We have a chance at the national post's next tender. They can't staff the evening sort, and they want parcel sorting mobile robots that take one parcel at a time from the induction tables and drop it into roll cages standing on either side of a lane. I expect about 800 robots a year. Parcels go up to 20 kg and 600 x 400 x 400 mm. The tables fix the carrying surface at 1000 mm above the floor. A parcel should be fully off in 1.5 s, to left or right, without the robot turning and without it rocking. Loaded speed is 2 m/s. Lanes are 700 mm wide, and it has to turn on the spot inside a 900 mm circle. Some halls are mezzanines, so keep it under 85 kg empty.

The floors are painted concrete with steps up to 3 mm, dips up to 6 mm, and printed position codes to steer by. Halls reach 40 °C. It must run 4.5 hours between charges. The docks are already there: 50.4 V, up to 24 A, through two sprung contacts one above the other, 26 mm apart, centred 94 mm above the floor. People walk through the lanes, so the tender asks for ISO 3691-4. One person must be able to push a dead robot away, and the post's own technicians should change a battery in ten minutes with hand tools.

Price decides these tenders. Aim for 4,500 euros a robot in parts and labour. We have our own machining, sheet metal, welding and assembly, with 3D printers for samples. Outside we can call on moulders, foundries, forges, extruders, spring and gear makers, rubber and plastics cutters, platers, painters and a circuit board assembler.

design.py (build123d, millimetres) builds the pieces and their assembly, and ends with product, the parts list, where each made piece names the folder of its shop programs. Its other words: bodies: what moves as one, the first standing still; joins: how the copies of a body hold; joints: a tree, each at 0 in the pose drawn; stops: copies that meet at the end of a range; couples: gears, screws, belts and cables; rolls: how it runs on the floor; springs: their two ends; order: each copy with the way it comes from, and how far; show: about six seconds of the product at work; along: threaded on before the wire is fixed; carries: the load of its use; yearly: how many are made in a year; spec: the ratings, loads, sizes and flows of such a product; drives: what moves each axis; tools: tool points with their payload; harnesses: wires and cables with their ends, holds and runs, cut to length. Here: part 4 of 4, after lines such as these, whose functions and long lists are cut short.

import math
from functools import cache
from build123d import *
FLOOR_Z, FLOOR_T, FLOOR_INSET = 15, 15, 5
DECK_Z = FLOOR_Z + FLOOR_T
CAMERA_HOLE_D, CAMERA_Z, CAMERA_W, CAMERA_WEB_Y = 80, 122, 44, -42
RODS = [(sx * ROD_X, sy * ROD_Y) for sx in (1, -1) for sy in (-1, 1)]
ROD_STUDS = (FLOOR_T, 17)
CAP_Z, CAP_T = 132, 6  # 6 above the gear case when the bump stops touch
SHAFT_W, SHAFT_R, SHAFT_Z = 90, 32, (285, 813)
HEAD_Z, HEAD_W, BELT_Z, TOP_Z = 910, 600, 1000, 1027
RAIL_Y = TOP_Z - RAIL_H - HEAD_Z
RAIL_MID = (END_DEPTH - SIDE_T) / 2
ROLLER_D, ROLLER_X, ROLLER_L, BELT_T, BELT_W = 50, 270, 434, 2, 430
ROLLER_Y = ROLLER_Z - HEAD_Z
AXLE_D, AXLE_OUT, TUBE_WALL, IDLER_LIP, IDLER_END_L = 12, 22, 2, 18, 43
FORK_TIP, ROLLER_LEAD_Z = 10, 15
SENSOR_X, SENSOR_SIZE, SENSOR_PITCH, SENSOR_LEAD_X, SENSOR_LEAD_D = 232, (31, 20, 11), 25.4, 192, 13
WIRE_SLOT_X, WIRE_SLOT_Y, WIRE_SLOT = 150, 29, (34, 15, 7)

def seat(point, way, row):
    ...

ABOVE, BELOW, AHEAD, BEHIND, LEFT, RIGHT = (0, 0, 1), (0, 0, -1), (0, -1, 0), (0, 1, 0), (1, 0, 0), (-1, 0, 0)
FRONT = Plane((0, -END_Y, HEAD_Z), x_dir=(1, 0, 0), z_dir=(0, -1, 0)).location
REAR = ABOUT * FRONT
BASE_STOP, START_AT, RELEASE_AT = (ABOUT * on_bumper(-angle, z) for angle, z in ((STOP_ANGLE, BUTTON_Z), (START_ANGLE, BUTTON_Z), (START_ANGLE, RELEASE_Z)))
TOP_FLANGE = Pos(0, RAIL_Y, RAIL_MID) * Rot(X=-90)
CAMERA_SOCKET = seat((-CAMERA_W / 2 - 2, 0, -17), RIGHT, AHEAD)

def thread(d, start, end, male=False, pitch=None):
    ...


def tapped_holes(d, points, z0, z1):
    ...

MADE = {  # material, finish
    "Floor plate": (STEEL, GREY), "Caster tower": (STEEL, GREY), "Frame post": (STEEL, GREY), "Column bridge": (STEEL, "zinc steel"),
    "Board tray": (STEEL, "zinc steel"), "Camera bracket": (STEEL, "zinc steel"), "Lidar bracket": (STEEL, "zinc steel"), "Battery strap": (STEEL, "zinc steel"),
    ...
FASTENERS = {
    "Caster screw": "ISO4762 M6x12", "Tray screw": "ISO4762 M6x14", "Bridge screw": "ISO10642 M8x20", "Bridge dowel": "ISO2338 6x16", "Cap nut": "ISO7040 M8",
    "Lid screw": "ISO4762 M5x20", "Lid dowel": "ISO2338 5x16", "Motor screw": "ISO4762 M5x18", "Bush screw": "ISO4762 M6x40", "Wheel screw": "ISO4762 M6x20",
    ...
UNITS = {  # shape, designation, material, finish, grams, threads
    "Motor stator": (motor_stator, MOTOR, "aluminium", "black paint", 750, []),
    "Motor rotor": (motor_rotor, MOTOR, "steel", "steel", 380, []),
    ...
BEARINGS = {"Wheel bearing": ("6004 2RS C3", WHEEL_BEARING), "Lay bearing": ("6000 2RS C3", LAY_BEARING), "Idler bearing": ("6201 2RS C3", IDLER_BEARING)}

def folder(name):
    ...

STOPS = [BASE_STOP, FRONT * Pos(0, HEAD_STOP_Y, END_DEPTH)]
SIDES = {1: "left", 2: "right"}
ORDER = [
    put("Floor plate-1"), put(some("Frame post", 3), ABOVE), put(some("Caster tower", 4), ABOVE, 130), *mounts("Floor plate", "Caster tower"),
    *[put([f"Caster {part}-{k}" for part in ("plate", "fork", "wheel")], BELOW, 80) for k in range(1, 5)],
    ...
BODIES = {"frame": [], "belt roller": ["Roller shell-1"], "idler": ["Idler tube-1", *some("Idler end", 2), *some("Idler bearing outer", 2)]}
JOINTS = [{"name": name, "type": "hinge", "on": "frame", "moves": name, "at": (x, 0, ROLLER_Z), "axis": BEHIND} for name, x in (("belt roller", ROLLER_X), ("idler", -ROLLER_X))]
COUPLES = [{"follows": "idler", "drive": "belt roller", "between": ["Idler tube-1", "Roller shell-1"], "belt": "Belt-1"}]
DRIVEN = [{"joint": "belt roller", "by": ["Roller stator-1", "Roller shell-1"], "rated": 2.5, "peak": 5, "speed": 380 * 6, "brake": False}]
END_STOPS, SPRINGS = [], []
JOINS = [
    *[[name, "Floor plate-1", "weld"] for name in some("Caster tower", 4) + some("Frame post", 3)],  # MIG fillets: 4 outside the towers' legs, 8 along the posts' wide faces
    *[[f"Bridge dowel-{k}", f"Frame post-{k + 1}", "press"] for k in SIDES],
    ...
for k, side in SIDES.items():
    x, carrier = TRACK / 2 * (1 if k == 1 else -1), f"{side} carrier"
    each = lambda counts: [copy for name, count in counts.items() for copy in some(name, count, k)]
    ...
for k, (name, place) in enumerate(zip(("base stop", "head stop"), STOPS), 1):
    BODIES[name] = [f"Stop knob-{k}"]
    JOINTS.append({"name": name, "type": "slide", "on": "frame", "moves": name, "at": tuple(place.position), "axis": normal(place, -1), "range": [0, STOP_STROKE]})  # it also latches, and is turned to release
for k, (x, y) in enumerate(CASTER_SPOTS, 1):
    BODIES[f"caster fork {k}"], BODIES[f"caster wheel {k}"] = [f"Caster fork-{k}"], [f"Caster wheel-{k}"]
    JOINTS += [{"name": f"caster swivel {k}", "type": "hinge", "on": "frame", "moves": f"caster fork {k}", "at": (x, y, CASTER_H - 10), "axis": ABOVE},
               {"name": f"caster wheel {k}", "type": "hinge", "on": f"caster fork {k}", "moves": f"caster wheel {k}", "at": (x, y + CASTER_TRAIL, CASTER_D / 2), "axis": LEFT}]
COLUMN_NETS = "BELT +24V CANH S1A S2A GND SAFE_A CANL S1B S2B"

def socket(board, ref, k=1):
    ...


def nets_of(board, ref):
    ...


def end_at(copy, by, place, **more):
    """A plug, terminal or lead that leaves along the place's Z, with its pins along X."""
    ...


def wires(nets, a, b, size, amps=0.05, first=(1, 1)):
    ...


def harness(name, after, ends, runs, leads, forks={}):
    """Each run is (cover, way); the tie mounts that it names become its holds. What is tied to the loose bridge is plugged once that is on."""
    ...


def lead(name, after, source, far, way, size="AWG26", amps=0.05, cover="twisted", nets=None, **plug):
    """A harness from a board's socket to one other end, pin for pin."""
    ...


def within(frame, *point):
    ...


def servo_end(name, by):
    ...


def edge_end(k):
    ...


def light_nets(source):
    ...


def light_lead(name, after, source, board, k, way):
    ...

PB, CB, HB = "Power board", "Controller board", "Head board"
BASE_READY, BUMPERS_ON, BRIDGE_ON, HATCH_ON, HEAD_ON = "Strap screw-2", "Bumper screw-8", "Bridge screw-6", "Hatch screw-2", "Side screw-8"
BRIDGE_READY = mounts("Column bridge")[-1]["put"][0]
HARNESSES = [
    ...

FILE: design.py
    harness("buttons", BUMPERS_ON, {"a": socket(PB, "J7"), "start": end_at("Start button-1", "lead", START_AT * seat((-5.5, 0, -18), RIGHT, BEHIND), pitch=1.2),
                                    "release": end_at("Release button-1", "lead", RELEASE_AT * seat((0, 5.5, -18), BEHIND, LEFT), pitch=1.2)},
            [("twisted", ["a", 31, "fork"]), (None, ["fork", 38, "release"]), ("twisted", ["fork", 80, (204, 198, 90), "start"])],
            wires(nets_of(PB, "J7")[:4], "a", "start", "AWG26") + wires(nets_of(PB, "J7")[4:], "a", "release", "AWG26", first=(5, 1)),
            {"fork": ((174, 204, 118), LEFT)}),
    lead("rear edge", BUMPERS_ON, (PB, "J10"), edge_end(2), [130, (105, 212, 108), (96, 222, 90), (85, 244, 45)], "AWG24"),
    lead("front edge", BUMPERS_ON, (CB, "J8"), edge_end(1), [145, (-100, -220, 116), (-85, -244, 45)], "AWG24"),
    light_lead("left light", BUMPERS_ON, (CB, "J6"), "Base light board", 1,
               [148, (-86, -215, 113), (-66, -243, 66), "light right", 31, "light left", 135, (82, -246, 66), (106, -228, 88)]),
    light_lead("right light", BUMPERS_ON, (CB, "J7"), "Base light board", 2, [65, (-130, -208, 116), (-120, -220, 102)]),
    lead("servo supply", BRIDGE_READY, (PB, "J3"), servo_end("supply", "XT60"),
         [132, (102, 70, 108), "supply rear", 90, "supply bridge", 90, "supply post", 82, (26, -174, 120)], "AWG12 silicone", 16, None),
    lead("link", BRIDGE_READY, (PB, "J5"), socket(CB, "J1"),
         [115, (112, 140, 128), "link post", 108, "link rear", 148, (70, -50, 118), (35, -56, 116), "link middle", 120, (-80, -60, 120), "link bridge", 66], "AWG24", 0.5, "braid"),
    lead("camera", BRIDGE_READY, (CB, "J2"), end_at("Floor camera-1", "JST GH 4", Pos(0, 0, CAMERA_Z) * CAMERA_SOCKET), [65, "camera bridge", 140, (-62, -20, 120)], amps=0.15),
    harness("column", "Foot screw-6", {"a": socket(PB, "J4"), "b": socket(HB, "J1") | {"after": HEAD_ON}},
            [("braid", ["a", 80, "column bridge", 1015, (58, 36, 146), (15, 8, 230), (0, 0, SHAFT_Z[0]), (0, 0, SHAFT_Z[1]), (0, 0, 895), (-28, 14, 930), "column head",
                        147, "column slot", 115, within(REAR, WIRE_SLOT_X, WIRE_SLOT_Y, -1), "b"])],
            [[*wire[:4], {"BELT": 3, "GND": 3.3, "+24V": 0.3}.get(wire[0], 0.05)] for wire in wires(COLUMN_NETS.split(), "a", "b", "AWG20")]),
    harness("roller", HEAD_ON, {"a": socket(HB, "J2"), "b": end_at("Roller stator-1", "lead", REAR * seat((-ROLLER_X, ROLLER_Y - AXLE_D / 2, ROLLER_LEAD_Z), AHEAD, LEFT), pitch=1.1)},
            [("sleeve", ["a", 90, "roller", 95, within(REAR, -250, 37, 12), "b"])],
            wires(nets_of(HB, "J2")[:5], "a", "b", "AWG26") + wires(nets_of(HB, "J2")[5:], "a", "b", "AWG22", 3, (6, 6))),
    harness("head front", "Neck screw-4", {"a": socket(HB, "J3") | {"after": HEAD_ON}, "light": socket("Head light board", "J1") | {"after": HEAD_ON},
                                           "stop": end_at("Stop button-2", "JST XH 4", STOPS[1] * seat((10.5, 0, -20), LEFT, BEHIND))},
            [("twisted", ["a", 149, within(REAR, -90, 20, 22), within(REAR, -WIRE_SLOT_X, WIRE_SLOT_Y, -1), "cross rear", 150, "cross middle", 150, "cross front",
                          139, within(FRONT, WIRE_SLOT_X + 6, WIRE_SLOT_Y, -1), "fork"]),
             (None, ["fork", 50, within(FRONT, 136, 54, 14), "light"]), ("twisted", ["fork", 135, within(FRONT, 75, 46, 14), "stop"])],
            wires(nets_of(HB, "J3")[:4], "a", "stop", "AWG26") + wires(light_nets((HB, "J3")), "a", "light", "AWG26", first=(5, 1)),
            {"fork": (within(FRONT, 138, 31, 12), RIGHT)}),
    light_lead("rear light", HEAD_ON, (HB, "J4"), "Head light board", 2, [90, within(REAR, 95, 47, 22), within(REAR, 132, 54, 14)]),
    *[lead(f"{SIDES[k]} parcel", HEAD_ON, (HB, ref), end_at(f"Parcel sensor-{k}", "lead", REAR * TOP_FLANGE * seat((s * (SENSOR_X - SENSOR_SIZE[0] / 2), 0, 7), (-s, 0, 0), BEHIND), pitch=1.1),
           [100, within(REAR, s * 100, 54, 22), f"{SIDES[k]} parcel", 82, within(REAR, s * SENSOR_LEAD_X, RAIL_Y - 2, RAIL_MID)])
      for k, ref, s in ((1, "J5", -1), (2, "J6", 1))],
]

PIECES = {name: {"folder": folder(name), "material": material, "finish": finish} for name, (material, finish) in MADE.items()}
PIECES |= {name: {"bought": bought} for name, bought in FASTENERS.items()}
PIECES |= {name: dict(zip(("bought", "material", "finish", "grams", "threads"), unit[1:])) for name, unit in UNITS.items()}
PIECES |= {f"{name} {ring}": {"bought": f"BEARING {number}", "material": "steel", "finish": "steel"} for name, (number, _) in BEARINGS.items() for ring in ("inner", "outer")}
PIECES["Floor plate"]["threads"] = tapped_holes(8, RODS, FLOOR_T, 0)
PIECES["Guide rod"]["threads"] = [thread(8, (0, 0, -3), (0, 0, -ROD_STUDS[0]), True), thread(8, (0, 0, CAP_Z - DECK_Z + 3), (0, 0, CAP_Z - DECK_Z + ROD_STUDS[1]), True)]
for name in ("Contact stud", "Terminal nut"):  # they carry the charging current
    PIECES[name] |= {"material": "brass", "finish": "brass"}
PIECES["End screw"]["finish"] = "zinc steel"
PIECES["Shaft washer"] |= {"material": "steel", "finish": "zinc steel", "grams": 6}

product = {
    "name": "Parcel sorting mobile robot",
    "yearly": 800,
    "pieces": PIECES,
    "bodies": BODIES,
    "joins": JOINS,
    "joints": JOINTS,
    "stops": END_STOPS,
    "couples": COUPLES,
    "springs": SPRINGS,
    "drives": DRIVEN,
    "rolls": {"along": AHEAD, "wheels": [[f"{side} wheel", f"Tyre-{k}"] for k, side in SIDES.items()] + [[f"caster wheel {k}", f"Caster wheel-{k}"] for k in range(1, 5)]},
    "tools": [{"on": "Slider bed-1", "at": (0, 0, BELT_Z), "payload_kg": 20}],
    "carries": [{"on": ["Slider bed-1"], "newtons": 200}],  # the parcel lies on the belt, which slides on the bed
    "harnesses": HARNESSES,
    "order": ORDER,
    "show": [
        {"light": True, "seconds": 0.4},
        {"move": {"roll": 700}, "seconds": 1.6},
        {"move": {"belt roller": 1440}, "seconds": 1.2},
        {"move": {"roll": 0}, "seconds": 1.6},
        {"move": {"belt roller": 0}, "seconds": 1.2},
    ],
    "spec": {"size": [600, 560, 1027], "grams": 75000, "volts": 50.4, "run_hours": 4.5},
}
